We build small packing arms and rent them to food and parcel firms. For the wrist joints we need a strain wave reducer with its own output bearing: 3,000 a year, three for each arm. Hirers run our arms into racks and stop them hard, so the joint must take that.

The ratio is 30. Output torque is 4 Nm in steady work (4 kg held 100 mm off the axis), 9 Nm at starts and stops, and 17 Nm at momentary peaks. A crash tilts the output with 41 Nm, from a side force of 410 N. We want 7,000 hours at 4 Nm with the motor at 2,000 rpm, at most 30 arcseconds of backlash, and at most 600 g.

It must fit our size 14 frame. The flange is 73 h7 and 7 mm thick, with six 4.5 mm holes and six M4 threads in turn on 65 mm. The arm side has a 56 h7 pilot, with nothing wider beyond it; the motor side has a 38 h7 spigot. The output face is 34 mm from the motor face, with six M4 on 23 mm round an 11 H7 bore; our link covers 31 mm of it.

Our 100 W motor gives 0.32 Nm, 0.95 Nm at peak, on a plain, sealed 6 mm shaft. Its plate leaves a recess 30 mm wide and 9 mm deep round the shaft. A plugged side window reaches in from 2 to 8 mm below the plate's face. Cables run outside the joint.

The halls are dusty, at 5 to 40 °C, and the joint works in any position without leaking grease. Between hires our workshop regreases the gear with hand tools, leaving the output link on.

We aim to pay 190 euros each. We take it that you run a normal gear shop, with grinding, gear cutting, heat treatment, milling and turning, and can call on foundries, forges, sintering, moulding, sheet metal and bearing suppliers.

---

## What hard hire asks of the joint

- **Motor.** 4 Nm needs 4/30 = 0.13 Nm at the input, about 0.2 Nm with losses. 9 Nm needs about 0.45 Nm. The motor gives 0.32 Nm steadily and 0.95 Nm at peak. That peak could put about 0.95 × 30 × 0.67 = 19 Nm on the output, so the drive is to be limited. 0.84 Nm gives 17 Nm if the efficiency is 0.67, as I assume; it must be measured before the limit is set.
- **Flexing.** An oval bends the toothed cup twice in each motor turn: 2 × 2,000 × 60 × 7,000 = 1.7 × 10⁹ cycles. The cup must stay under its endurance limit.
- **Crash.** On a 35 mm roller circle, the load is equivalent to 410 + 2 × 41/0.035 N = 2.75 kN.

## Fitting gear and bearing into 34 mm

| Choice | Taken | Weighed against it | Why that loses |
|---|---|---|---|
| Flexible gear | Cup, screwed down at its floor | Hat, its outward rim screwed to the turning ring | M3 heads outside a 34.4 mm wall need a rim of about 47 mm. That leaves 4.5 mm a side within 56 mm for rollers, outer ring and screws |
| | | Flat toothed ring | Needs a second internal gear, against the price aim |
| Output bearing | One row of crossed rollers | Two deep groove ball bearings | Under 8 mm of height is free below the seal. With centres 4 mm apart, each bears 41/0.004 N = 10 kN |
| Bearing rings | One piece each, filled through a port | Split outer ring | Its preload depends on how the halves are clamped; here the roller grade sets it |
| Input | Oldham coupling | Cam fixed on the shaft | Tooth tips clear the roots by only 0.07 mm at the long axis, so shaft offset would reach the mesh |
| Fixed teeth | Cut in the flanged housing | Steel ring in a light housing | Saves mass that the 600 g limit doesn't need saved, and adds a piece to make and secure |

The cup's boss sits in a recess 1.8 mm deep in the inner ring. Without it the cup would be that much shorter, and the lever from floor to balls would fall from 17 to 15.2 mm. The wall would then flare 12% more steeply.

## Teeth that slide in along their flanks

The oval has two lobes, so the housing has two teeth more than the cup: 62 against 60, which gives 30:1 with the output reversed. The cup has involutes of module 0.6; the housing's gaps have straight flanks leaning 20 degrees.

The cam lifts the cup 0.5 mm over the balls. Flanks then meet from 6 to 33 degrees on each side of both ends of the long axis: 4 × 27/360 × 60 = 18 teeth. Torque one way loads half of them. At 17 Nm each carries 17/0.0182/9 = 104 N, or about 14 MPa of shear at the foot of a housing tooth. Even the softest ductile iron yields in shear only at about 220/√3 = 127 MPa, so it is strong enough.

The cup flares, so its lift runs from 0.58 mm at the front of the housing's teeth to 0.41 mm at their back. Its flanks therefore fall off 0.5 degrees toward each end.

## A cup thin enough to last

The wall is 0.2 mm thick, and the rim under the teeth 0.25 mm. Bending a plain rim to the oval costs 210,000 × 0.125 × (1/15.92 − 1/17.13), about 116 MPa; the tooth roots raise that. Their fillets are R0.24, and the teeth fade into the wall over 4 mm.

The floor thins from 0.24 mm at the boss to 0.14 mm at Ø28. There 17 Nm gives 17,000/(2π × 14² × 0.14) = 99 MPa of shear.

At the worst fillet I estimate a stress swing of 415 MPa at 9 Nm, against an endurance of about 485 MPa. This is the tightest margin in the gear and has to be tested.

Six M4 screws of class 12.9 clamp the boss. At 4.5 Nm each pulls 4.5/(0.2 × 0.004) N = 5.6 kN. With friction of 0.1 they hold 6 × 5,600 × 0.1 × 0.0085 = 29 Nm, against 17. Three dowels back them up.

## Rollers for the crash

Thirty 3 mm rollers lean alternately each way. With 2.43 mm of each flank bearing, the static rating is 44 × 0.939 × 30 × 2.43 × 3 × 0.707 N = 6.4 kN, or 2.3 times the crash load. The 1 mm greasing hole shortens each flank of the outer race by 0.42 mm where it opens. Even if every roller bore on only 2.01 mm, 5.3 kN would be left, or 1.9 times.

Eight M3 screws of class 12.9 on 49 mm hold the outer ring. Their joint lies 107 mm from the side force, so it is tilted with 44 Nm. That adds 4 × 44/(8 × 0.049) = 449 N to the worst one; 2 Nm of tightening gives about 3.3 kN.

## Letting the cam find its centre

Cam and coupling insert float 0.3 mm on the hub. The insert's lugs are ground 0.01 mm narrower than their slots. Two pairs give 2 × 0.01/11.2/30 rad = 12 arcseconds at the output, which is why they are ground.

Two M3 set screws hold the plain shaft. The motor's peak puts 0.95/0.003 = 317 N on its surface. At 0.7 Nm each screw presses with about 1.2 kN, and friction of 0.1 at the points and the bore wall holds about 400 N.

The flexible bearing, 25 x 34 x 6 mm, is bought with its separator. It is ordered with 0.04 mm of radial play and paired with a cam so that about 0.01 mm remains.

## Pieces and how they are made

| Piece | Material | Process | What it asks of the shape |
|---|---|---|---|
| Circular spline (housing) | Ductile iron | Turned, drilled, tapped, gear shaped | Run-out groove under the teeth |
| Outer ring | 100Cr6 | Turned, drilled, tapped, hardened, ground | Grease groove in the race's root; the one thread is hardened too, so it carries only the greasing screw |
| Loading plug | 100Cr6 | Turned, milled, hardened, ground | Race finished inside its own ring |
| Inner ring | 100Cr6 | Turned, tapped, induction hardened, ground | Only race and seal track are hard; threads stay soft |
| Flexspline (cup) | 42CrMo4, 36 to 40 HRC | Turned, hobbed | Inside finished first, while the wall is thick |
| Clamp washer | 42CrMo4 | Turned, drilled | Spigot centres the cup |
| Cam | C45 | Turned, milled | Oval of four tangent arcs |
| Oldham insert | 42CrMo4 | Turned, milled, hardened, ground | Lugs with open flanks |
| Input hub | C45 | Turned, milled, tapped | Slots open at the flange's edge |
| Rub washer | Spring steel | Laser cut | Flat |
| Roller spacer | PA6 | Moulded | Hollows face the mould's opening |

Rollers, flexible bearing, lip seal, O-rings, screws, lock washers, pins and snap ring are bought. There are no cables or hoses. The motor fills the centre, so no hollow shaft is needed.

## Assembly, and regreasing between hires

1. Nest the bearing rings and feed rollers and spacers in through the port. Fit the plug and its taper pin with sealant, and the greasing screw with soft thread sealant, then the seal.
2. Fit dowels, cup, clamp washer and cup screws from below.
3. Lay in the joint's O-ring, lower the bearing and cup into the housing, and tighten the ring screws.
4. Press the flexible bearing on its cam. Stack cam, insert and hub, and lock them with rub washer and snap ring.
5. Grease this wave generator and turn it into the cup. Add the face O-rings.

For regreasing, the set screws are loosened through the window and the motor comes off. The wave generator, 35.0 mm across its long axis, then draws out through the 35.7 mm spigot bore.

The rollers are greased through the side of the outer ring. An M3 screw there turns out with a 1.5 mm key, and a hand gun with a pointed nozzle presses grease through a 1 mm hole into the race's groove while the link is turned. This is done with the wave generator out, so that surplus grease can leave past the cup. The screw goes back in fresh sealant.

## Check against the brief

- **3,000 a year:** the processes suit it; tooling is not costed.
- **Ratio 30:** met.
- **4, 9 and 17 Nm:** to be tested. The screwed cup joint holds 29 Nm. The cup's fatigue at 9 Nm and its peak stress at 17 Nm are to be tested.
- **4 kg at 100 mm:** 3.9 Nm, so it falls under the 4 Nm verdict.
- **41 Nm tilt with 410 N:** met. The rollers' static rating is 2.3 times the load of 2.75 kN, and still 1.9 times at the greasing hole.
- **7,000 hours:** to be tested. I estimate 8,300 hours for the flexible bearing, but only 4,500 if its play closes, so tighter pairs are rejected.
- **30 arcseconds:** to be tested. The coupling takes 12, and I estimate 7 for graded teeth.
- **600 g:** met by estimate, 520 g.
- **Frame and output:** met. The output face is 34 mm from the motor face, and beyond the 56 mm pilot nothing is wider than Ø55.
- **Motor plate:** met. The hub reaches 7 mm into the 9 mm recess, with its set screws 4.7 mm below the face.
- **Cables outside:** met.
- **Dust, 5 to 40 °C, no leaks in any position:** to be tested. A lip seal with a dust lip, three O-rings and sealant at the port and the greasing screw close the gear. The link's screws sit inside the face O-ring, so they need sealant too.
- **Regreasing with the link on:** open. The arm's wall round the pilot may be at most 16 mm thick; the brief doesn't give it, so the buyer must confirm it. The wave generator and the cup's bore are open to it, and the teeth from their front edge. The rollers lie behind the cup and would keep their first grease, so the outer ring has a greasing hole into its race's groove. The hole's mouth begins 25 − 1.65 − 7 = 16.3 mm beyond the flange, and a thicker wall would cover it. Its sealed screw is one more place to keep tight.
- **190 euros:** not costed. Shop times and suppliers' quotes must be added up before release. The one-piece housing, the single internal gear and the bought flexible bearing serve it.

The trade-offs are matched parts: plug with ring, bearing with cam, and cup with housing and cam by grade. None of these can be swapped singly. The gear can also be driven backward, so a joint under gravity needs a motor with a brake. The brief names none, so the buyer has to be asked; without one, a brake must be added. The brake no longer holds the link once the set screws are loosened, so for regreasing the link must be propped first. It can't turn on its prop, so while the rollers are greased a second person must hold the link and turn it by hand.

design.py (build123d, millimetres) builds the pieces and their assembly, and ends with product, the parts list, where each made piece names the folder of its shop programs. Its other words: bodies: what moves as one, the first standing still; joins: how the copies of a body hold; joints: a tree, each at 0 in the pose drawn; flexible: thin and springy; couples: gears, screws, belts and cables; order: each copy with the way it comes from, and how far; show: about six seconds of the product at work; stands: false if it is held, hung or bolted down; mounted: what a wall, door or bench holds; hosted: borne by the machine named in part_of; planet: wheels on a carrier; bends: pressed aside as the other moves; part_of: the larger machine; yearly: how many are made in a year; spec: the ratings, loads, sizes and flows of such a product; turn: leaves its place by turning; aside: pushed off its place meanwhile; drives: what moves each axis; tools: tool points with their payload.

FILE: design.py
"""Size 14 cup-type strain wave reducer, ratio 30, with a crossed roller output bearing and an Oldham coupling at its input."""

from math import acos, cos, degrees, pi, radians, sin, sqrt, tan

from build123d import *


M3, M4 = (3, 0.5), (4, 0.7)  # diameter, pitch
M3_CLEAR, M4_CLEAR = 3.4, 4.5
SMALL_EDGE, EDGE, BIG_EDGE, ROOT = 0.2, 0.3, 0.5, 0.5  # chamfers, and the radius of inside corners
MOUTH, FACE_MOUTH = 0.15, 0.05  # countersinks; the holes of the output face are only deburred
POINT_ANGLE, LEAD_ANGLE = 140, 20  # of the drills; of the slopes that lead a seal's lip or the wave generator in

# Gearing. The wave generator lifts the cup's teeth by WAVE at the long axis and draws them as far in at the short one.
# At this lift a tooth slides in along its own flank, which lies on the ring's from 6 to 33 degrees each side of the long axis:
# 18 of the 60 teeth. The cup flares, lifting 0.58 at the front of the ring's teeth and 0.41 at their back, so its teeth are
# crowned about the balls' plane, and each section closes within 0.005. Cup, ring and cam are matched by grade.
CUP_TEETH, RING_TEETH = 60, 62
RATIO = CUP_TEETH / (CUP_TEETH - RING_TEETH)  # input turns for one of the output, which runs backward
MODULE, PRESSURE_ANGLE = 0.6, 25
THINNING = 0.57  # of the cup's teeth: roots half a pitch wide share the rim's bending
WAVE, TEETH_W, CROWN = 0.5, 6, 0.5  # lift over the balls; the cup's face width; degrees that its flanks fall off toward each end
CUP_TIP_D, CUP_ROOT_D, CUP_TIP_R, CUP_ROOT_R = 35.8, MODULE * (CUP_TEETH - 2.5), 0.08, 0.4 * MODULE
RING_TIP_D, RING_ROOT_D, RING_TIP_R, RING_ROOT_R = 35.9, 37.1, 0.15, 0.12  # the round cup slips in with 0.1 of play
RING_ROOT_GAP, RING_FLANK = 0.4, 20  # width of a gap at its root, and degrees that each flank leans

# Circular spline; z = 0 is the motor face
FLANGE_D, FLANGE_T = 73, 7  # size 14 frame: 73 h7
PILOT_D, PILOT_H = 56, 4  # size 14 frame: 56 h7
BODY_D, NECK_TOP = 55, 18
SPIGOT_D, SPIGOT_H = 38, 2  # size 14 motor plate: 38 h7
SPIGOT_BORE = 35.7  # plain, and just passes the wave generator
RING_TEETH_Z, RUNOUT_D, RUNOUT_W = 1.5, 37.3, 0.8  # the teeth lie wholly within the flange, and end in a groove above the spigot
CAVITY_D, CAVITY_TOP = 38, 3.5  # room for the cup, which reaches so far into the outer ring
MOUNT_PCD, MOUNT_N, MOUNT_ANGLE = 65, 6, 22.5  # the plain holes
MOUNT_TAP_ANGLE = MOUNT_ANGLE + 180 / MOUNT_N  # as many M4 between them
RING_PCD, RING_N, RING_ANGLE = 49, 8, 22.5
RING_TAP, RING_DRILL = 9, 11  # depths
REGISTER_D, REGISTER_DEPTH = 41, 2.7  # centres the outer ring

# O-rings (bore, cord) and their grooves (inner diameter, width, depth)
MOTOR_ORING, MOTOR_GROOVE = (50, 1.5), (50.8, 2, 1.15)  # drawn free; stretched on its groove, it stays in
JOINT_ORING, JOINT_GROOVE = (REGISTER_D, 1), (REGISTER_D, 1.4, 0.8)
FACE_ORING, FACE_GROOVE = (28.5, 0.6), (28.3, 1, 0.45)  # as wide as the finest cutter

# Outer ring; z = 0 is the joint face
RING_H, COLLAR_D, COLLAR_H = 11.3, 42.5, 4.2
REGISTER_H, REGISTER_PLAY, RING_BORE = 2.3, 0.02, 35.4
PORT_ANGLE, PIN_R, PIN_D = 180, 24, 3
PLUG_D, PLUG_PLAY = 5, 0.01  # the plug is pinned in while the race is ground, and stays with its ring
PIN_L, PIN_TAPER, PIN_PRESS = 10, 1 / 50, 0.01  # ISO 2339; driven from the joint face, it draws the plug back to where it was ground
GREASE_ANGLE, GREASE_D = 90, 1  # hole into the race's groove, midway between two ring screws
GREASE_TAP, GREASE_DRILL, GREASE_SUNK = 4.7, 6, 0.3  # depths of its thread, its tap drill and its screw

# Lip seal; z = 0 is its open side
SEAL_D, SEAL_W, SEAL_SUNK = 40, 4, 0.2
SEAL_RECESS = (34, 36.8, 0.25)  # sunk ring in its face: diameters, depth
SEAL_POCKET_N, SEAL_POCKET = 6, (1.3, 2.8, 0.7)
SEAL_WALL, SEAL_GRIP = 1.2, 0.1  # rubber on its steel case; its interference a side
LIP_Z, DUST_LIP_Z, LIP_LAND = 0.8, 3.2, 0.2
SPRING_R, SPRING_Z, SPRING_D = 16.75, 1.1, 0.9  # garter spring
SEAL_Z = RING_H + COLLAR_H - SEAL_SUNK - SEAL_W

# Crossed rollers
RACE_D, RACE_Z = 35, 7  # above the joint face
ROLLER_D, ROLLER_L, ROLLER_N = 3, 2.9, 30  # 6.4 kN static
RACE_W, RELIEF_W = ROLLER_D, 0.4  # between opposite flanks, preloaded by the grade of the rollers; grease groove in each root
RACE_HALF = RACE_W / sqrt(2)  # from the rollers' centre to a corner of the race
ROLLER_STEP = 360 / ROLLER_N
SPACER_D, SPACER_L, SPACER_WEB = 2.4, 1.3, 0.62  # 0.56 of play round the whole race, less than a spacer's two hollows are deep

# Inner ring; z = 0 is its underside
OUTPUT_D, OUTPUT_PROUD, OUTPUT_BORE = 31, 0.5, 11  # size 14 output: pilot 11 H7
LAND_D, LAND_H = 34.6, 6.6
SEAT_D, SEAT_SUNK = 24, 1.8  # the cup's boss sits in a recess, which lets the cup be longer
OUTPUT_PCD, OUTPUT_N, OUTPUT_ANGLE = 23, 6, -6  # size 14 output: 6 x M4 on 23
OUTPUT_TAP, OUTPUT_DRILL = 8, 9.1  # depths
CUP_PCD, CUP_N, CUP_ANGLE = 17, 6, 30
DOWEL_PCD, DOWEL_N, DOWEL_D = 15, 3, 2.5
DOWEL_L, DOWEL_PROUD = 8, 2.2  # a slip fit, shut in by the clamp washer
DOWEL_SEAT, DOWEL_VENT = 5.7, 2.3  # each dowel stops on a step, under a narrower hole to push it out by

# Flexspline; z = 0 is its rim. Fitted, it is oval and meshes at both ends of the long axis. It is drawn round, as it is made,
# so its teeth stand just clear of the ring's and the oval that bends it stands WAVE into it
CUP_L, CUP_BORE, CUP_WALL, CUP_LEAD = 22.5, 34, 0.2, 0.15
BOSS_D, BOSS_T, BOSS_DOWEL_D = 23, 2.4, 2.55
WEB_ROOT, WEB_T, WEB_D = 0.24, 0.14, 28  # the diaphragm thins from the boss out to WEB_D, and so flexes evenly, 240 MPa at most
CUP_CORNER, BOSS_FILLET = 0.5, 0.5
TEETH_RUNOUT = 4  # the flaring cup twists its teeth; they fade out along this slope, so that their ends are no notch
CUP_HRC = (36, 40)  # its bar is quenched and tempered to this before it is cut

# Clamp washer; z = 0 bears on the cup's boss
CLAMP_D, CLAMP_T, CLAMP_BORE = 22.8, 2, 8  # no wider than the boss
CLAMP_RIM_D, CLAMP_RELIEF = 27.5, 0.5  # seats the whole of each screw head, clear of the diaphragm
CLAMP_SPIGOT_H, CLAMP_PLAY = 5.4, 0.02

# Flexible bearing 25 x 34 x 6, bought with its separator and drawn as it sits on the cam; z = 0 is its face toward the motor.
# It is ordered with these rings and balls and 0.04 of radial play, and paired with its cam so that about 0.01 is left once pressed on.
FLEX_BORE, FLEX_W, FLEX_RING_T = 25, 6, 0.85
FLEX_INNER_Z, FLEX_INNER_W = 0.6, 4.2
FLEX_SUNK, FLEX_LEAD = 0.4, 0.5  # behind the cup's rim; chamfer of the edge that goes in first and spreads the cup
BALL_D, BALL_N, BALL_GROOVE_R = 3.175, 21, 1.65  # balls of 1/8 inch
BALL_PCD, BALL_Z = (FLEX_BORE + CUP_BORE) / 2, FLEX_INNER_Z + FLEX_INNER_W / 2
CROWN_Z = FLEX_SUNK + BALL_Z  # the balls' plane, from the cup's rim
OVAL_OFFSET = 2 * WAVE / (2 - sqrt(2))  # of the centres of the oval's four arcs

# Ball separator; z = 0 is the balls' plane
COMB_T, COMB_BACK, COMB_TIP, COMB_DRAFT, POCKET_D = 1.1, 3, 0.9, 1, 3.5

# Cam and Oldham coupling
CAM_PRESS, CAM_LIP_T, CAM_LIP_W = 0.03, 0.6, 0.6  # the bearing's interference and shoulder
CAM_T = FLEX_INNER_W + CAM_LIP_T
FLOAT_BORE = 14.6  # cam and insert float on the hub
SLOT_W, SLOT_DEPTH, SLOT_CORNER = 5, 1.7, 1.5
LUG_R, LUG_H, LUG_PLAY = 9.2, 1.5, 0.01  # ground to suit the slots: 12 arcseconds of backlash at the output
INSERT_D, INSERT_T = 23, 1.5
FIN_D, FIN_T = 30, 0.8  # the insert's rim keeps the separator in
HUB_D, HUB_BORE, END_PLAY = 14, 6, 0.2  # 6 H7 for the motor's shaft
HUB_FLANGE_D, HUB_FLANGE_T, HUB_SLOT_R = 23, 1.8, 7.3
SET_Z, SET_L, SET_KEY, SET_ANGLES = 2.3, 4, 1.5, (45, 135)
SNAP_T, SNAP_GROOVE_D, SNAP_GROOVE_W = 1, 13.4, 1.1  # DIN 471 for a shaft of 14
SNAP_BACK, SNAP_TAPER, SNAP_GAP, SNAP_EAR_D, SNAP_EYE_D = 2.1, 0.5, 1.2, 3.4, 1.7
RUB_D, RUB_BORE, RUB_T = 20, 14.2, 0.5

# ISO 4762 screws: thread, length, head, key
RING_SCREW, KNURLS = (M3[0], 20, 5.5, 2.5), 40
CUP_SCREW = (M4[0], 10, 7, 3)  # set with thread locker
LOCK_D, LOCK_BORE, LOCK_T = 5.6, 3.1, 1  # DIN 7980 for M3

# Heights above the hub's end
MOTOR_FACE, RIM_Z = 7, 8
JOINT_Z = MOTOR_FACE + NECK_TOP
ROLLER_Z = JOINT_Z + RACE_Z
SHOULDER_Z = JOINT_Z + RING_H
OUTPUT_Z = SHOULDER_Z + COLLAR_H + OUTPUT_PROUD
RING_TEETH_TOP = RIM_Z + TEETH_W - MOTOR_FACE  # above the motor face
SEAT_Z = RIM_Z + CUP_L
INNER_Z = SEAT_Z - SEAT_SUNK
INNER_H = OUTPUT_Z - INNER_Z
CLAMP_Z = SEAT_Z - BOSS_T
FLEX_Z = RIM_Z + FLEX_SUNK
CAM_Z = FLEX_Z + FLEX_INNER_Z
RUB_Z = CAM_Z - RUB_T
SNAP_Z = RUB_Z - SNAP_T
INSERT_Z = CAM_Z + CAM_T
HUB_L = INSERT_Z + INSERT_T + END_PLAY + HUB_FLANGE_T

UP = (Align.CENTER, Align.CENTER, Align.MIN)
DOWN = (Align.CENTER, Align.CENTER, Align.MAX)
OUTWARD = (Align.MIN, Align.CENTER)


def polar(r, angle):
    return r * cos(radians(angle)), r * sin(radians(angle))


def rims(part, *places):
    """The circular edges about the axis at these (diameter, z)."""
    circles = part.edges().filter_by(GeomType.CIRCLE)
    return [e for e in circles for d, z in places if abs(2 * e.radius - d) < 1e-3 and (e.arc_center - Vector(0, 0, z)).length < 1e-3]


def blind_thread(thread, depth, drilled, mouth):
    """A countersunk, tapped hole downward from z = 0, with the tap drill's hole under it."""
    r, core = thread[0] / 2, (thread[0] - thread[1]) / 2
    with BuildPart(mode=Mode.PRIVATE) as hole:
        with BuildSketch(Plane.XZ):
            Polygon((0, 0), (r + mouth, 0), (r, -mouth), (r, -depth), (core, -depth), (core, -drilled),
                    (0, -drilled - core / tan(radians(POINT_ANGLE / 2))), align=None)
        revolve(axis=Axis.Z)
    return hole.part


def lead_length(depth):
    return depth / tan(radians(LEAD_ANGLE))


def toothed(n, flank, foot_r, top_r):
    """A disc with n rounded teeth, the first half a pitch from x. flank: points from foot to top of a tooth that lies on x."""
    foot, top = Vector(flank[0]), Vector(flank[-1])
    with BuildSketch(mode=Mode.PRIVATE) as sector:
        with BuildLine():
            Line((0, 0), polar(foot.length, 180 / n))
            RadiusArc(polar(foot.length, 180 / n), foot, foot.length)
            ThreePointArc(*flank) if len(flank) == 3 else Line(*flank)
            RadiusArc(top, (top.length, 0), top.length)
            mirror(about=Plane.XZ)
        make_face()
        for corner, r in ((foot, foot_r), (top, top_r)):
            fillet([v for v in sector.vertices() if abs(v.X - corner.X) + abs(abs(v.Y) - corner.Y) < 1e-3], r)
    with BuildSketch(mode=Mode.PRIVATE) as disc:
        with PolarLocations(0, n, 180 / n):
            add(sector.sketch)
    return disc.sketch


def ring_teeth():
    """The bore of the circular spline with its straight-sided tooth gaps."""
    root_x, root_y = sqrt(RING_ROOT_D ** 2 - RING_ROOT_GAP ** 2) / 2, RING_ROOT_GAP / 2
    flank = Edge.make_line((root_x, root_y), Vector(root_x, root_y) + polar(2 * MODULE, 180 - RING_FLANK))
    tip = flank.closest_points(Edge.make_circle(RING_TIP_D / 2))[0]
    return toothed(RING_TEETH, [tip, (root_x, root_y)], RING_TIP_R, RING_ROOT_R)


def cup_flank(d, z):
    """The point at diameter d and height z on the involute flank of a flexspline tooth that lies on x."""
    alpha, pitch_d = radians(PRESSURE_ANGLE), MODULE * CUP_TEETH
    at = acos(pitch_d * cos(alpha) / d)
    thickness = pi * MODULE / 2 - THINNING - 2 * abs(z - CROWN_Z) * tan(radians(CROWN))
    return polar(d / 2, degrees(thickness / pitch_d + (tan(alpha) - alpha) - (tan(at) - at)))


def cup_teeth(z):
    return toothed(CUP_TEETH, [cup_flank(d, z) for d in (CUP_ROOT_D, (CUP_ROOT_D + CUP_TIP_D) / 2, CUP_TIP_D)], CUP_ROOT_R, CUP_TIP_R)


def oval_arcs(d):
    """Four tangent arcs as long as a circle of diameter d, the long axis along x: centre, radius, middle angle."""
    small, large = d / 2 + WAVE - OVAL_OFFSET, d / 2 - WAVE + OVAL_OFFSET
    return [(polar(OVAL_OFFSET, a), small, a) if a % 180 == 0 else (polar(-OVAL_OFFSET, a), large, a) for a in (0, 90, 180, 270)]


def oval(d):
    with BuildSketch(mode=Mode.PRIVATE) as sketch:
        with BuildLine():
            for centre, r, a in oval_arcs(d):
                CenterArc(centre, r, a - 45, 90)
        make_face()
    return sketch.sketch


def race_section():
    """The square channel of the rollers with its two grease grooves, about (RACE_D / 2, 0)."""
    with BuildSketch(mode=Mode.PRIVATE) as sketch:
        with Locations((RACE_D / 2, 0)):
            Rectangle(RACE_W, RACE_W, rotation=45)
            Rectangle(2 * RACE_HALF, RELIEF_W)
    return sketch.sketch


def pin_hole(z):
    """The diameter of the taper pin's hole, z above the joint face."""
    return PIN_D - PIN_PRESS + (PIN_L - z) * PIN_TAPER


def make_circular_spline():
    joint_d, joint_z = JOINT_GROOVE[0] + 2 * JOINT_GROOVE[1], NECK_TOP - JOINT_GROOVE[2]
    register_z, runout_z = NECK_TOP - REGISTER_DEPTH, RING_TEETH_Z - RUNOUT_W
    pilot_top, slope = FLANGE_T + PILOT_H, (PILOT_D - BODY_D) / 4
    groove_d, groove_w, groove_depth = MOTOR_GROOVE
    with BuildPart() as spline:
        with BuildSketch(Plane.XZ):
            Polygon(
                (SPIGOT_BORE / 2, -SPIGOT_H), (SPIGOT_D / 2, -SPIGOT_H), (SPIGOT_D / 2, 0), (FLANGE_D / 2, 0),
                (FLANGE_D / 2, FLANGE_T), (PILOT_D / 2, FLANGE_T), (PILOT_D / 2, pilot_top - slope), (BODY_D / 2, pilot_top + slope),
                (BODY_D / 2, NECK_TOP), (joint_d / 2, NECK_TOP), (joint_d / 2, joint_z), (REGISTER_D / 2, joint_z),
                (REGISTER_D / 2, register_z), (CAVITY_D / 2, register_z), (CAVITY_D / 2, RING_TEETH_TOP), (SPIGOT_BORE / 2, RING_TEETH_TOP),
                (SPIGOT_BORE / 2, RING_TEETH_Z), (RUNOUT_D / 2, RING_TEETH_Z), (RUNOUT_D / 2, runout_z),
                (SPIGOT_BORE / 2, runout_z - (RUNOUT_D - SPIGOT_BORE) / 2), align=None)
        revolve(axis=Axis.Z)
        chamfer(rims(spline, (FLANGE_D, 0), (FLANGE_D, FLANGE_T), (SPIGOT_BORE, RING_TEETH_TOP)), BIG_EDGE)
        chamfer(rims(spline, (BODY_D, NECK_TOP), (CAVITY_D, register_z), (REGISTER_D, joint_z), (SPIGOT_BORE, -SPIGOT_H)), EDGE)
        chamfer(rims(spline, (SPIGOT_D, -SPIGOT_H)), SMALL_EDGE)
        fillet(rims(spline, (PILOT_D, FLANGE_T)), EDGE)
        with BuildSketch(Plane.XY.offset(RING_TEETH_Z)):  # internal teeth
            add(ring_teeth())
        extrude(amount=RING_TEETH_TOP - RING_TEETH_Z, mode=Mode.SUBTRACT)
        with BuildSketch():  # groove of the motor plate's O-ring
            Circle(groove_d / 2 + groove_w)
            Circle(groove_d / 2, mode=Mode.SUBTRACT)
        extrude(amount=groove_depth, mode=Mode.SUBTRACT)
        for d, angle in ((M4_CLEAR, MOUNT_ANGLE), (M4[0], MOUNT_TAP_ANGLE)):
            for face, way in ((Pos(0, 0, FLANGE_T), 1), (Rot(180, 0, 0), -1)):
                with Locations(face), PolarLocations(MOUNT_PCD / 2, MOUNT_N, way * angle):
                    CounterSinkHole(d / 2, d / 2 + MOUTH, FLANGE_T, counter_sink_angle=90)
        hole = blind_thread(M3, RING_TAP, RING_DRILL, MOUTH)
        with Locations((0, 0, NECK_TOP)), PolarLocations(RING_PCD / 2, RING_N, RING_ANGLE):
            add(hole, mode=Mode.SUBTRACT)
    return spline.part


def make_outer_ring():
    top, register = RING_H + COLLAR_H, REGISTER_D - REGISTER_PLAY
    with BuildPart() as ring:
        with BuildSketch(Plane.XZ):
            Polygon(
                (CAVITY_D / 2, -REGISTER_H), (register / 2, -REGISTER_H), (register / 2, 0), (BODY_D / 2, 0),
                (BODY_D / 2, RING_H), (COLLAR_D / 2, RING_H), (COLLAR_D / 2, top), (SEAL_D / 2, top),
                (SEAL_D / 2, SEAL_Z), (RING_BORE / 2, SEAL_Z), (RING_BORE / 2, CAVITY_TOP), (CAVITY_D / 2, CAVITY_TOP), align=None)
            with Locations((0, RACE_Z)):
                add(race_section(), mode=Mode.SUBTRACT)
        revolve(axis=Axis.Z)
        chamfer(rims(ring, (BODY_D, RING_H)), BIG_EDGE)
        chamfer(rims(ring, (BODY_D, 0), (register, -REGISTER_H), (COLLAR_D, top), (SEAL_D, top), (RING_BORE, CAVITY_TOP)), EDGE)
        chamfer(rims(ring, (CAVITY_D, -REGISTER_H)), SMALL_EDGE)
        fillet(rims(ring, (COLLAR_D, RING_H), (SEAL_D, SEAL_Z), (register, 0), (CAVITY_D, CAVITY_TOP)), ROOT)
        with Locations((0, 0, RING_H)), PolarLocations(RING_PCD / 2, RING_N, RING_ANGLE):
            Hole(M3_CLEAR / 2, RING_H)
        with PolarLocations(PIN_R, 1, PORT_ANGLE):
            Cone(pin_hole(0) / 2, pin_hole(PIN_L) / 2, PIN_L, align=UP, mode=Mode.SUBTRACT)
            Hole(PIN_D / 2)
        with Locations(Plane((*polar(BODY_D / 2, PORT_ANGLE), RACE_Z), z_dir=polar(1, PORT_ANGLE))):  # loading port
            CounterSinkHole(PLUG_D / 2, PLUG_D / 2 + EDGE, BODY_D / 2, counter_sink_angle=90)
        hole = blind_thread(M3, GREASE_TAP + MOUTH, GREASE_DRILL + MOUTH, 2 * MOUTH)
        with Locations(Plane((*polar(BODY_D / 2 + MOUTH, GREASE_ANGLE), RACE_Z), z_dir=polar(1, GREASE_ANGLE))):  # greasing hole, cut from just outside the round side
            add(hole, mode=Mode.SUBTRACT)
            Hole(GREASE_D / 2, (BODY_D - RACE_D) / 2 + MOUTH)
    return ring.part


def make_loading_plug():
    """Carries the race across the port; its origin is the race's centre, and it lies along x."""
    with BuildPart() as plug:
        with BuildSketch(Plane.XZ):
            Rectangle(BODY_D / 2, 2 * PLUG_D, align=OUTWARD)
            add(race_section(), mode=Mode.SUBTRACT)
        revolve(axis=Axis.Z)
        with BuildSketch(Plane.YZ.offset(RING_BORE / 2)):
            Circle((PLUG_D - PLUG_PLAY) / 2)
        extrude(amount=BODY_D / 2, mode=Mode.INTERSECT)
        with BuildSketch():  # lead-in
            with Locations((RING_BORE / 2, (PLUG_D - PLUG_PLAY) / 2)):
                RegularPolygon(EDGE, 4)
        revolve(axis=Axis.X, mode=Mode.SUBTRACT)
        with Locations((PIN_R, 0, -RACE_Z)):
            Cone(pin_hole(0) / 2, pin_hole(PIN_L) / 2, PIN_L, align=UP, mode=Mode.SUBTRACT)
    return plug.part


def make_inner_ring():
    """Its bore and through holes lie inside the face O-ring, so the link that is bolted on shuts them."""
    groove_d, groove_w, groove_depth = FACE_GROOVE
    with BuildPart() as ring:
        with BuildSketch(Plane.XZ):
            Polygon(
                (OUTPUT_BORE / 2, SEAT_SUNK), (SEAT_D / 2, SEAT_SUNK), (SEAT_D / 2, 0), (LAND_D / 2, 0), (LAND_D / 2, LAND_H), (OUTPUT_D / 2, LAND_H),
                (OUTPUT_D / 2, INNER_H - lead_length(MOUTH)), (OUTPUT_D / 2 - MOUTH, INNER_H), (OUTPUT_BORE / 2, INNER_H), align=None)
            with Locations((0, ROLLER_Z - INNER_Z)):
                add(race_section(), mode=Mode.SUBTRACT)
        revolve(axis=Axis.Z)
        chamfer(rims(ring, (OUTPUT_BORE, INNER_H)), BIG_EDGE)
        chamfer(rims(ring, (OUTPUT_BORE, SEAT_SUNK), (SEAT_D, 0), (LAND_D, 0), (LAND_D, LAND_H)), EDGE)
        fillet(rims(ring, (OUTPUT_D, LAND_H)), ROOT)
        with BuildSketch(Plane.XY.offset(INNER_H)):
            Circle(groove_d / 2 + groove_w)
            Circle(groove_d / 2, mode=Mode.SUBTRACT)
        extrude(amount=-groove_depth, mode=Mode.SUBTRACT)
        hole = blind_thread(M4, OUTPUT_TAP, OUTPUT_DRILL, FACE_MOUTH)
        with Locations((0, 0, INNER_H)):
            with PolarLocations(OUTPUT_PCD / 2, OUTPUT_N):
                add(hole, mode=Mode.SUBTRACT)
            with PolarLocations(CUP_PCD / 2, CUP_N, CUP_ANGLE):
                CounterSinkHole(M4[0] / 2, M4[0] / 2 + FACE_MOUTH, counter_sink_angle=90)
            with PolarLocations(DOWEL_PCD / 2, DOWEL_N):
                CounterSinkHole(DOWEL_VENT / 2, DOWEL_D / 2, counter_sink_angle=90)
        with PolarLocations(DOWEL_PCD / 2, DOWEL_N):
            Hole(DOWEL_D / 2, SEAT_SUNK + DOWEL_SEAT)
    return ring.part


def make_flexspline():
    wall_d, floor, band = CUP_BORE + 2 * CUP_WALL, CUP_L - BOSS_T, TEETH_W + TEETH_RUNOUT
    with BuildPart() as cup:
        with BuildSketch(Plane.XZ):  # the tooth band stands over size until the teeth are cut
            Polygon(
                (CUP_BORE / 2, lead_length(CUP_LEAD)), (CUP_BORE / 2 + CUP_LEAD, 0), (CUP_TIP_D / 2 - EDGE, 0), (CUP_TIP_D / 2 + EDGE, 2 * EDGE),
                (CUP_TIP_D - wall_d / 2, TEETH_W - TEETH_RUNOUT), (wall_d / 2, band), (wall_d / 2, floor + WEB_T), (WEB_D / 2, floor + WEB_T),
                (BOSS_D / 2, floor + WEB_ROOT), (BOSS_D / 2, CUP_L), (OUTPUT_BORE / 2, CUP_L), (OUTPUT_BORE / 2, floor), (CUP_BORE / 2, floor), align=None)
        revolve(axis=Axis.Z)
        fillet(rims(cup, (wall_d, floor + WEB_T)), CUP_CORNER + CUP_WALL)
        fillet(rims(cup, (CUP_BORE, floor)), CUP_CORNER)
        fillet(rims(cup, (BOSS_D, floor + WEB_ROOT)), BOSS_FILLET)
        chamfer(rims(cup, (OUTPUT_BORE, floor), (BOSS_D, CUP_L)), EDGE)
        with BuildPart(mode=Mode.INTERSECT):
            loft([Pos(0, 0, z) * cup_teeth(z) for z in (-EDGE, CROWN_Z, band)], ruled=True)
            with Locations((0, 0, band)):
                Cylinder(CAVITY_D / 2, CUP_L, align=UP)
        with PolarLocations(CUP_PCD / 2, CUP_N, CUP_ANGLE):
            Hole(M4_CLEAR / 2)
        with PolarLocations(DOWEL_PCD / 2, DOWEL_N):
            Hole(BOSS_DOWEL_D / 2)
    return cup.part


def make_clamp_washer():
    """Spreads the screws' force over the cup's boss and keeps the dowels in; its spigot centres the cup on the inner ring."""
    spigot = OUTPUT_BORE - CLAMP_PLAY
    with BuildPart() as washer:
        Cylinder(CLAMP_D / 2, CLAMP_T, align=DOWN)
        with Locations((0, 0, -CLAMP_T)):
            Cylinder(CLAMP_RIM_D / 2, CLAMP_T - CLAMP_RELIEF, align=UP)
        Cylinder(spigot / 2, CLAMP_SPIGOT_H, align=UP)
        Hole(CLAMP_BORE / 2)
        fillet(rims(washer, (CLAMP_D, 0)), EDGE)  # no sharp edge toward the diaphragm
        chamfer(rims(washer, (spigot, CLAMP_SPIGOT_H), (CLAMP_RIM_D, -CLAMP_RELIEF)), EDGE)
        with PolarLocations(CUP_PCD / 2, CUP_N, CUP_ANGLE):
            Hole(M4_CLEAR / 2)
    return washer.part


def make_cam():
    with BuildPart() as cam:
        with BuildSketch():
            add(oval(FLEX_BORE + CAM_PRESS))
        extrude(amount=CAM_T)
        with BuildSketch(Plane.XY.offset(CAM_T)):
            add(oval(FLEX_BORE + 2 * CAM_LIP_W))
        extrude(amount=-CAM_LIP_T)
        Hole(FLOAT_BORE / 2)
        chamfer(cam.faces().sort_by(Axis.Z)[0].edges(), EDGE)
        with Locations((0, 0, CAM_T)):  # the insert's lugs slide here
            Box(CUP_BORE, SLOT_W, SLOT_DEPTH, align=DOWN, mode=Mode.SUBTRACT)
    return cam.part


def make_oldham_insert():
    with BuildPart() as insert:
        Cylinder(INSERT_D / 2, INSERT_T, align=UP)
        with Locations((0, 0, INSERT_T)):
            Cylinder(FIN_D / 2, FIN_T, align=DOWN)
        Hole(FLOAT_BORE / 2)
        for plane, amount, turn in ((Plane.XY, -LUG_H, 0), (Plane.XY.offset(INSERT_T), LUG_H, 90)):
            with BuildSketch(plane):
                with PolarLocations(LUG_R, 2, turn):
                    Rectangle(INSERT_D, SLOT_W - LUG_PLAY, align=OUTWARD)
                Circle(INSERT_D / 2, mode=Mode.INTERSECT)
            extrude(amount=amount)
        for z, way in ((-LUG_H, Axis.X), (INSERT_T + LUG_H, Axis.Y)):
            chamfer(insert.edges().filter_by(way).filter_by_position(Axis.Z, z - EDGE, z + EDGE), EDGE)
    return insert.part


def make_input_hub():
    flange_z = HUB_L - HUB_FLANGE_T
    with BuildPart() as hub:
        Cylinder(HUB_D / 2, HUB_L, align=UP)
        with Locations((0, 0, flange_z)):
            Cylinder(HUB_FLANGE_D / 2, HUB_FLANGE_T, align=UP)
        Hole(HUB_BORE / 2)
        chamfer(rims(hub, (HUB_D, 0), (HUB_BORE, 0), (HUB_FLANGE_D, HUB_L)), EDGE)
        with BuildSketch(Plane.XY.offset(SNAP_Z + SNAP_T)):
            Circle(HUB_D)
            Circle(SNAP_GROOVE_D / 2, mode=Mode.SUBTRACT)
        extrude(amount=-SNAP_GROOVE_W, mode=Mode.SUBTRACT)
        with BuildSketch(Plane.XY.offset(flange_z)):  # the insert's lugs slide here
            with PolarLocations(HUB_SLOT_R, 2, 90):
                RectangleRounded(HUB_D, SLOT_W, SLOT_CORNER, align=OUTWARD)
        extrude(amount=HUB_FLANGE_T, mode=Mode.SUBTRACT)
        for angle in SET_ANGLES:
            with BuildSketch(Plane((0, 0, SET_Z), z_dir=polar(1, angle))):
                Circle(M3[0] / 2)
            extrude(amount=HUB_D, mode=Mode.SUBTRACT)
    return hub.part


def make_rub_washer():
    with BuildPart() as washer:
        Cylinder(RUB_D / 2, RUB_T, align=UP)
        Hole(RUB_BORE / 2)
    return washer.part


def make_ball_separator():
    """A round comb that snaps over the balls; its pockets are open across, so that the balls can follow the oval."""
    with BuildPart() as comb:
        with BuildSketch(Plane.XZ):
            with Locations((BALL_PCD / 2, COMB_BACK)):
                Trapezoid(COMB_T, COMB_BACK + COMB_TIP, 90 - COMB_DRAFT, rotation=180, align=(Align.CENTER, Align.MIN))
        revolve(axis=Axis.Z)
        with BuildPart(mode=Mode.PRIVATE) as pocket:
            with BuildSketch(Plane.YZ):
                Circle(POCKET_D / 2)
            extrude(amount=COMB_T, both=True)
        with PolarLocations(BALL_PCD / 2, BALL_N):
            add(pocket.part, mode=Mode.SUBTRACT)
    return comb.part


def make_roller_spacer():
    """Its two hollows lie crosswise, as the rollers do."""
    with BuildPart() as spacer:
        Cylinder(SPACER_D / 2, SPACER_L)
        for side, rotation in ((1, (90, 0, 0)), (-1, (0, 90, 0))):
            with Locations((0, 0, side * (SPACER_WEB + ROLLER_D) / 2)):
                Cylinder(ROLLER_D / 2, 2 * SPACER_D, rotation=rotation, mode=Mode.SUBTRACT)
    return spacer.part


def make_roller():
    with BuildPart() as roller:
        Cylinder(ROLLER_D / 2, ROLLER_L)
        chamfer(roller.edges().filter_by(GeomType.CIRCLE), SMALL_EDGE)
    return roller.part


def flexible_ring(d, z, width, lead=0):
    """One thin ring of the flexible bearing, its bore as long as a circle of diameter d."""
    groove_shift = (BALL_GROOVE_R - BALL_D / 2) * (1 if d < BALL_PCD else -1)
    with BuildPart() as ring:
        for (centre, r, a), (_, track, _) in zip(oval_arcs(d), oval_arcs(BALL_PCD)):
            with BuildSketch(Plane(centre, x_dir=polar(1, a - 45), z_dir=polar(1, a - 135))):
                with Locations((r, z)):
                    RectangleRounded(FLEX_RING_T, width, SMALL_EDGE, align=Align.MIN)
                with Locations((track + groove_shift, BALL_Z)):
                    Circle(BALL_GROOVE_R, mode=Mode.SUBTRACT)
                if lead:
                    with Locations((r + FLEX_RING_T, z + width)):
                        RegularPolygon(lead, 4, mode=Mode.SUBTRACT)
            revolve(axis=Axis(centre, (0, 0, 1)), revolution_arc=90)
    return ring.part


def make_flex_inner_ring():
    return flexible_ring(FLEX_BORE, FLEX_INNER_Z, FLEX_INNER_W)


def make_flex_outer_ring():
    return flexible_ring(CUP_BORE - 2 * FLEX_RING_T, 0, FLEX_W, FLEX_LEAD)


def make_ball():
    with BuildPart() as ball:
        Sphere(BALL_D / 2)
    return ball.part


def make_lip_seal():
    """Open side down, toward the grease; a main lip under the spring, and a dust lip above it."""
    lip, neck, seat = OUTPUT_D / 2 - SEAL_GRIP, OUTPUT_D / 2 + BIG_EDGE, SEAL_D / 2 + SEAL_GRIP
    wall, web = seat - SEAL_WALL, SEAL_W - SEAL_WALL
    inner, outer, sunk = SEAL_RECESS[0] / 2, SEAL_RECESS[1] / 2, SEAL_W - SEAL_RECESS[2]
    lead = BIG_EDGE + SEAL_GRIP
    with BuildPart() as seal:
        with BuildSketch(Plane.XZ):
            Polygon(
                (wall, 0), (seat - lead, 0), (seat, lead), (seat, SEAL_W - lead), (seat - lead, SEAL_W),
                (outer, SEAL_W), (outer, sunk), (inner, sunk), (inner, SEAL_W), (neck, SEAL_W),
                (lip, DUST_LIP_Z + LIP_LAND), (lip, DUST_LIP_Z), (neck, web), (neck, SEAL_W / 2),
                (lip, LIP_Z + LIP_LAND), (lip, LIP_Z), (neck, EDGE), (SPRING_R, EDGE), (SPRING_R, web), (wall, web), align=None)
            with Locations((SPRING_R, SPRING_Z)):
                Circle(SPRING_D / 2, mode=Mode.SUBTRACT)
        revolve(axis=Axis.Z)
        with Locations((0, 0, SEAL_W)), PolarLocations((inner + outer) / 2, SEAL_POCKET_N):
            Box(*SEAL_POCKET, align=DOWN, mode=Mode.SUBTRACT)
    return seal.part


def make_garter_spring():
    with BuildPart() as spring:
        Torus(SPRING_R, SPRING_D / 2)
    return spring.part


def make_o_ring(bore, cord):
    with BuildPart() as ring:
        Torus((bore + cord) / 2, cord / 2)
    return ring.part


def make_cap_screw(d, length, head_d, key, knurls=0):
    with BuildPart() as screw:
        Cylinder(head_d / 2, d, align=UP)
        Cylinder(d / 2, length, align=DOWN)
        fillet(rims(screw, (head_d, d)), d / 6)
        chamfer(rims(screw, (d, -length)), d / 8)
        with BuildSketch(Plane.XY.offset(d)):
            RegularPolygon(key / 2, 6, major_radius=False)
        extrude(amount=-0.55 * d, mode=Mode.SUBTRACT)
        with Locations((0, 0, d)):  # the socket's mouth
            Cone(0.3 * key, 0.65 * key, 0.25 * key, align=DOWN, mode=Mode.SUBTRACT)
        if knurls:
            with BuildSketch():
                Circle(head_d)
                Polygon(*[polar(head_d / 2 + (-0.05 if k % 2 else 0.01), 180 * k / knurls) for k in range(2 * knurls)], align=None, mode=Mode.SUBTRACT)
            extrude(amount=d, mode=Mode.SUBTRACT)
    return screw.part


def make_set_screw():
    with BuildPart() as screw:
        Cylinder(M3[0] / 2, SET_L, align=DOWN)
        chamfer(rims(screw, (M3[0], -SET_L)), EDGE)
        with BuildSketch():
            RegularPolygon(SET_KEY / 2, 6, major_radius=False)
        extrude(amount=-SET_KEY, mode=Mode.SUBTRACT)
    return screw.part


def make_lock_washer():
    """A split spring washer, pressed flat."""
    with BuildPart() as washer:
        with BuildSketch():
            Circle(LOCK_D / 2)
            Circle(LOCK_BORE / 2, mode=Mode.SUBTRACT)
            Rectangle(LOCK_D, EDGE, rotation=180, align=OUTWARD, mode=Mode.SUBTRACT)
        extrude(amount=LOCK_T)
    return washer.part


def make_dowel(d, length):
    with BuildPart() as dowel:
        Cylinder(d / 2, length, align=UP)
        chamfer(dowel.edges().filter_by(GeomType.CIRCLE), d / 10)
    return dowel.part


def make_taper_pin():
    with BuildPart() as pin:
        Cone((PIN_D + PIN_L * PIN_TAPER) / 2, PIN_D / 2, PIN_L, align=UP)
        chamfer(pin.edges().filter_by(GeomType.CIRCLE), EDGE)
    return pin.part


def make_snap_ring():
    """As it sits in its groove, with two ears for the pliers."""
    ear_x, ear_y = (SNAP_GAP + SNAP_EAR_D) / 2 - EDGE, (SNAP_GROOVE_D + SNAP_EAR_D) / 2 - EDGE
    with BuildPart() as ring:
        with BuildSketch():
            with Locations((0, -SNAP_TAPER)):
                Circle(SNAP_GROOVE_D / 2 + SNAP_BACK - SNAP_TAPER)
            with Locations((-ear_x, ear_y), (ear_x, ear_y)):
                Circle(SNAP_EAR_D / 2)
                Circle(SNAP_EYE_D / 2, mode=Mode.SUBTRACT)
            Circle(SNAP_GROOVE_D / 2, mode=Mode.SUBTRACT)
            Rectangle(HUB_D, SNAP_GAP, rotation=90, align=OUTWARD, mode=Mode.SUBTRACT)
        extrude(amount=SNAP_T)
    return ring.part


def circle_of(pcd, n, angle, z):
    return [Pos(0, 0, z) * place for place in PolarLocations(pcd / 2, n, angle)]


def race_angle(k):
    """Roller k lies so far round from x, with roller 0 at the port; the spacers lie at the half steps."""
    return PORT_ANGLE + k * ROLLER_STEP


def roller_place(k):
    """Each roller leans the other way from the one before it."""
    return Pos(0, 0, ROLLER_Z) * Rot(0, 0, race_angle(k)) * Pos(RACE_D / 2, 0) * Rot(0, 45 + 90 * (k % 2), 0)


def spacer_place(k):
    """Square to rollers k and k + 1, where their axes come nearest."""
    first, second = (roller_place(j) * Edge.make_line((0, 0, -ROLLER_L), (0, 0, ROLLER_L)) for j in (k, k + 1))
    start, end = first.closest_points(second)
    return Plane((start + end) / 2, x_dir=first % 0, z_dir=end - start).location


def ball_places():
    track = oval(BALL_PCD).wire()
    rays = [Edge.make_line((0, 0), polar(BALL_PCD, 360 * k / BALL_N)) for k in range(BALL_N)]
    return [Pos(0, 0, FLEX_Z + BALL_Z) * Pos(track.closest_points(ray)[0]) for ray in rays]


if __name__ == "__main__":
    roller, spacer, ball = make_roller(), make_roller_spacer(), make_ball()
    ring_screw, cup_screw = make_cap_screw(*RING_SCREW, KNURLS), make_cap_screw(*CUP_SCREW)
    lock_washer, set_screw, dowel = make_lock_washer(), make_set_screw(), make_dowel(DOWEL_D, DOWEL_L)
    output = Rot(0, 0, OUTPUT_ANGLE)
    assembly = Compound(children=[
        Pos(0, 0, MOTOR_FACE) * make_circular_spline(),  # Circular spline-1
        Pos(0, 0, JOINT_Z) * make_outer_ring(),  # Outer ring-1
        Pos(0, 0, ROLLER_Z) * Rot(0, 0, PORT_ANGLE) * make_loading_plug(),  # Loading plug-1
        Pos(*polar(PIN_R, PORT_ANGLE), JOINT_Z) * make_taper_pin(),  # Plug pin-1
        Rot(0, 0, GREASE_ANGLE) * Pos(BODY_D / 2 - GREASE_SUNK, 0, ROLLER_Z) * Rot(0, 90, 0) * set_screw,  # Grease screw-1
        Pos(0, 0, JOINT_Z + SEAL_Z) * make_lip_seal(),  # Lip seal-1
        Pos(0, 0, JOINT_Z + SEAL_Z + SPRING_Z) * make_garter_spring(),  # Garter spring-1
        *[place * lock_washer for place in circle_of(RING_PCD, RING_N, RING_ANGLE, SHOULDER_Z)],  # Lock washer
        *[place * ring_screw for place in circle_of(RING_PCD, RING_N, RING_ANGLE, SHOULDER_Z + LOCK_T)],  # Ring screw
        Pos(0, 0, JOINT_Z - JOINT_GROOVE[2] / 2) * make_o_ring(*JOINT_ORING),  # Joint O-ring-1
        Pos(0, 0, MOTOR_FACE + MOTOR_GROOVE[2] - MOTOR_ORING[1] / 2) * make_o_ring(*MOTOR_ORING),  # Motor O-ring-1
        *[roller_place(k) * roller for k in range(ROLLER_N)],  # Roller
        *[spacer_place(k) * spacer for k in range(ROLLER_N)],  # Roller spacer
        output * Pos(0, 0, INNER_Z) * make_inner_ring(),  # Inner ring-1
        Pos(0, 0, OUTPUT_Z - FACE_GROOVE[2] + FACE_ORING[1] / 2) * make_o_ring(*FACE_ORING),  # Face O-ring-1
        output * Pos(0, 0, RIM_Z) * make_flexspline(),  # Flexspline-1
        output * Pos(0, 0, CLAMP_Z) * make_clamp_washer(),  # Clamp washer-1
        *[output * place * dowel for place in circle_of(DOWEL_PCD, DOWEL_N, 0, SEAT_Z - DOWEL_PROUD)],  # Cup dowel
        *[output * place * Rot(180, 0, 0) * cup_screw for place in circle_of(CUP_PCD, CUP_N, CUP_ANGLE, CLAMP_Z - CLAMP_T)],  # Cup screw
        Location() * make_input_hub(),  # Input hub-1
        *[Rot(0, 0, angle) * Pos(HUB_BORE / 2 + SET_L, 0, SET_Z) * Rot(0, 90, 0) * set_screw for angle in SET_ANGLES],  # Set screw
        Pos(0, 0, SNAP_Z) * make_snap_ring(),  # Snap ring-1
        Pos(0, 0, RUB_Z) * make_rub_washer(),  # Rub washer-1
        Pos(0, 0, CAM_Z) * make_cam(),  # Cam-1
        Pos(0, 0, INSERT_Z) * make_oldham_insert(),  # Oldham insert-1
        Pos(0, 0, FLEX_Z) * make_flex_inner_ring(),  # Flex inner ring-1
        Pos(0, 0, FLEX_Z) * make_flex_outer_ring(),  # Flex outer ring-1
        *[place * ball for place in ball_places()],  # Ball
        Pos(0, 0, FLEX_Z + BALL_Z) * make_ball_separator(),  # Ball separator-1
    ])


def copies(name, n):
    return [f"{name}-{k + 1}" for k in range(n)]


def made(folder, material, finish="bright steel"):
    return {"folder": folder, "material": material, "finish": finish}


def bought(name, material, grams, finish="bright steel"):
    return {"bought": name, "material": material, "grams": grams, "finish": finish}


BEARING_STEEL = "bearing steel 100Cr6"
FLEX_BEARING, LIP_SEAL = "flexible ball bearing 25 x 34 x 6 with separator", "lip seal TC 31 x 40 x 4 NBR"
FLEX_PARTS = ["Flex inner ring-1", "Flex outer ring-1", *copies("Ball", BALL_N), "Ball separator-1"]
AXIS = {"at": [0, 0, ROLLER_Z], "axis": [0, 0, 1]}
ABOVE, BELOW, PORT = [0, 0, 1], [0, 0, -1], [*polar(1, PORT_ANGLE), 0]
ORBIT = (1 - ROLLER_D / sqrt(2) / RACE_D) / 2  # turns of the roller set for one of the output
SPIN = -ORBIT * (RACE_D + ROLLER_D / sqrt(2)) / ROLLER_D  # and of each roller about its own axis
FILLING = sorted((k / 2 for k in range(1 - ROLLER_N, ROLLER_N + 1) if k), key=abs, reverse=True)  # steps from the port, the farthest first

product = {
    "name": "Size 14 strain wave reducer, ratio 30",
    "yearly": 3000,
    "part_of": "robot joint",
    "stands": False,
    "mounted": ["Circular spline-1"],
    "pieces": {
        "Circular spline": made("circular_spline", "ductile iron"),
        "Outer ring": made("outer_ring", BEARING_STEEL),
        "Loading plug": made("loading_plug", BEARING_STEEL),
        "Inner ring": made("inner_ring", BEARING_STEEL),
        "Flexspline": {**made("flexspline", "alloy steel 42CrMo4"), "flexible": True},
        "Clamp washer": made("clamp_washer", "alloy steel 42CrMo4"),
        "Cam": made("cam", "steel C45"),
        "Oldham insert": made("oldham_insert", "alloy steel 42CrMo4"),
        "Input hub": made("input_hub", "steel C45"),
        "Rub washer": made("rub_washer", "spring steel"),
        "Roller spacer": made("roller_spacer", "PA6", "white plastic"),
        "Roller": bought("cylindrical roller 3 x 2.9, hardened and ground", BEARING_STEEL, 0.16),
        "Flex inner ring": bought(FLEX_BEARING, BEARING_STEEL, 2.1),
        "Flex outer ring": bought(FLEX_BEARING, BEARING_STEEL, 3.9),
        "Ball": bought(FLEX_BEARING, BEARING_STEEL, 0.13),
        "Ball separator": bought(FLEX_BEARING, "PA6", 0.25, "#d9b36a plastic"),
        "Lip seal": bought(LIP_SEAL, "rubber NBR", 3, "black rubber"),
        "Garter spring": bought(LIP_SEAL, "spring steel", 0.3),
        "Joint O-ring": {"bought": "ORING 41x1", "material": "rubber NBR"},
        "Motor O-ring": {"bought": "ORING 50x1.5", "material": "rubber NBR"},
        "Face O-ring": {"bought": "ORING 28.5x0.6", "material": "rubber NBR"},
        "Ring screw": {"bought": "ISO4762 M3x20", "finish": "bright steel"},
        "Lock washer": bought("spring lock washer DIN 7980 M3", "spring steel", 0.13, "blackened steel"),
        "Cup screw": {"bought": "ISO4762 M4x10", "finish": "blackened steel"},
        "Set screw": {"bought": "ISO4026 M3x4", "finish": "blackened steel"},
        "Grease screw": {"bought": "ISO4026 M3x4", "finish": "blackened steel"},
        "Plug pin": bought("taper pin ISO 2339 3 x 10", "steel C45", 0.6),
        "Cup dowel": {"bought": "ISO2338 2.5x8"},
        "Snap ring": {**bought("circlip DIN 471 14 x 1", "spring steel", 0.6, "blackened steel"), "flexible": True},
    },
    "bodies": {
        "housing": ["Circular spline-1"],
        "output": ["Inner ring-1", "Face O-ring-1", "Flexspline-1", "Clamp washer-1", *copies("Cup dowel", DOWEL_N), *copies("Cup screw", CUP_N)],
        # Only the oval shape of the flexible outer ring turns with the cam: its steel goes round with the cup,
        # the balls and their separator at under half the cam's speed, and cam and insert float 0.3 on the hub
        "wave generator": ["Input hub-1", *copies("Set screw", len(SET_ANGLES)), "Snap ring-1", "Rub washer-1", "Cam-1", "Oldham insert-1", *FLEX_PARTS],
        "spacers": copies("Roller spacer", ROLLER_N),
        **{roller: [roller] for roller in copies("Roller", ROLLER_N)},
    },
    "joins": [
        ["Plug pin-1", "Outer ring-1", "press"],  # the taper seals its hole, and the circular spline's neck shuts it in
        ["Plug pin-1", "Loading plug-1", "press"],
        ["Lip seal-1", "Outer ring-1", "press"],
        ["Motor O-ring-1", "Circular spline-1", "press"],  # held by its own stretch until the motor plate is on
        ["Face O-ring-1", "Inner ring-1", "rests"],
        ["Flex inner ring-1", "Cam-1", "press"],
        ["Snap ring-1", "Input hub-1", "snap"],
    ],
    "joints": [
        # The input hub sits on the shaft of the user's motor, whose bearings carry it.
        {"name": "input", "type": "hinge", "on": "housing", "moves": "wave generator", "at": [0, 0, FLEX_Z + BALL_Z], "axis": [0, 0, 1], "hosted": True},
        {"name": "output", "type": "hinge", "on": "housing", "moves": "output", **AXIS},
        {"name": "roller set", "type": "hinge", "on": "housing", "moves": "spacers", **AXIS},
        *[{"name": f"roller {k + 1}", "type": "hinge", "on": "spacers", "moves": roller, "at": [*polar(RACE_D / 2, race_angle(k)), ROLLER_Z],
           "axis": [*polar((-1) ** k / sqrt(2), race_angle(k)), 1 / sqrt(2)]} for k, roller in enumerate(copies("Roller", ROLLER_N))],
    ],
    "couples": [
        # The flexible outer ring only bends the cup; the teeth that give the ratio are the cup's and the circular spline's
        {"follows": "output", "drive": "input", "ratio": 1 / RATIO, "between": ["Flexspline-1", "Flex outer ring-1"]},
        {"follows": "roller set", "drive": "output", "ratio": ORBIT, "between": [f"Roller-{ROLLER_N // 2}", "Outer ring-1"], "friction": True, "planet": True},
        *[{"follows": f"roller {k + 1}", "drive": "output", "ratio": SPIN, "between": [roller, "Inner ring-1"], "friction": True, "planet": True}
          for k, roller in enumerate(copies("Roller", ROLLER_N))],
    ],
    "bends": [["Flexspline-1", "Flex outer ring-1"]],
    "drives": [],  # sold without motor, brake, encoder or cable
    # Teeth, cup wall, balls, rollers and coupling are greased as they go in; the grease is no piece here
    "order": [
        {"put": ["Circular spline-1"]},
        {"group": "output bearing", "steps": [
            {"put": ["Outer ring-1"]},
            {"put": ["Inner ring-1"], "from": ABOVE, "travel": 16},
            *[{"put": [f"{'Roller spacer' if k % 1 else 'Roller'}-{int(k % ROLLER_N) + 1}"], "from": PORT, "travel": 14,
               "turn": {**AXIS, "angle": -k * ROLLER_STEP}} for k in FILLING],
            {"put": ["Roller-1"], "from": PORT, "travel": 14, "aside": {"Roller spacer-1": [0, -0.3, 0], f"Roller spacer-{ROLLER_N}": [0, 0.3, 0]}},
            # The port opens into the grease: the plug's outer half and its pin go in wet with oil-proof anaerobic sealant
            {"put": ["Loading plug-1"], "from": PORT, "travel": 14},
            {"put": ["Plug pin-1"], "from": BELOW, "travel": 14},
            {"put": ["Grease screw-1"], "from": [*polar(1, GREASE_ANGLE), 0], "travel": 14},  # in soft thread sealant, so that the workshop can undo it
            {"put": ["Lip seal-1", "Garter spring-1"], "from": ABOVE, "travel": 8},
            {"put": copies("Cup dowel", DOWEL_N), "from": BELOW, "travel": 10},
            {"put": ["Flexspline-1"], "from": BELOW, "travel": 10},
            {"put": ["Clamp washer-1"], "from": BELOW, "travel": 30},
            {"put": copies("Cup screw", CUP_N), "from": BELOW, "travel": 32},
        ]},
        {"put": ["Joint O-ring-1"], "from": ABOVE, "travel": 5},
        {"put": ["@output bearing"], "from": ABOVE, "travel": 24},
        {"put": copies("Lock washer", RING_N), "from": ABOVE, "travel": 8},
        {"put": copies("Ring screw", RING_N), "from": ABOVE, "travel": 26},
        {"group": "wave generator", "steps": [
            {"put": ["Cam-1"]},
            {"put": FLEX_PARTS, "from": BELOW, "travel": 10},
            {"put": ["Oldham insert-1"], "from": ABOVE, "travel": 6},
            {"put": ["Input hub-1"], "from": ABOVE, "travel": 20},
            {"put": ["Rub washer-1"], "from": BELOW, "travel": 11},
            {"put": ["Snap ring-1"], "from": BELOW, "travel": 11},
            *[{"put": [f"Set screw-{k + 1}"], "from": [*polar(1, angle), 0], "travel": 14} for k, angle in enumerate(SET_ANGLES)],
        ]},
        {"put": ["@wave generator"], "from": BELOW, "travel": 18},  # turned slowly as it goes in, so that the teeth find their gaps
        {"put": ["Motor O-ring-1"], "from": BELOW, "travel": 10},
        {"put": ["Face O-ring-1"], "from": ABOVE, "travel": 5},
    ],
    "show": [{"move": {"input": 180 * -RATIO}, "seconds": 4, "steady": True}, {"move": {"input": 90 * -RATIO}, "seconds": 2, "steady": True}],
    "tools": [{"on": "Inner ring-1", "at": [0, 0, OUTPUT_Z], "payload_kg": 4}],  # a reducer is rated by torque, not by payload: 4 N m holds this at 100 mm
    "spec": {
        "size": [FLANGE_D, FLANGE_D, OUTPUT_Z],
        "grams": 520,
        "mates": [["Circular spline-1", f"PCD {MOUNT_PCD}"], ["Inner ring-1", f"PCD {OUTPUT_PCD}"]],
        "loads": [
            {"joint": "output", "newton_metres": 17},  # momentary peak; 9 to start and stop, 4 rated
            {"on": "Inner ring-1", "newtons": 410, "way": [1, 0, 0], "at": [0, 0, ROLLER_Z + 100]},  # tilting moment of 41 N m
        ],
    },
}
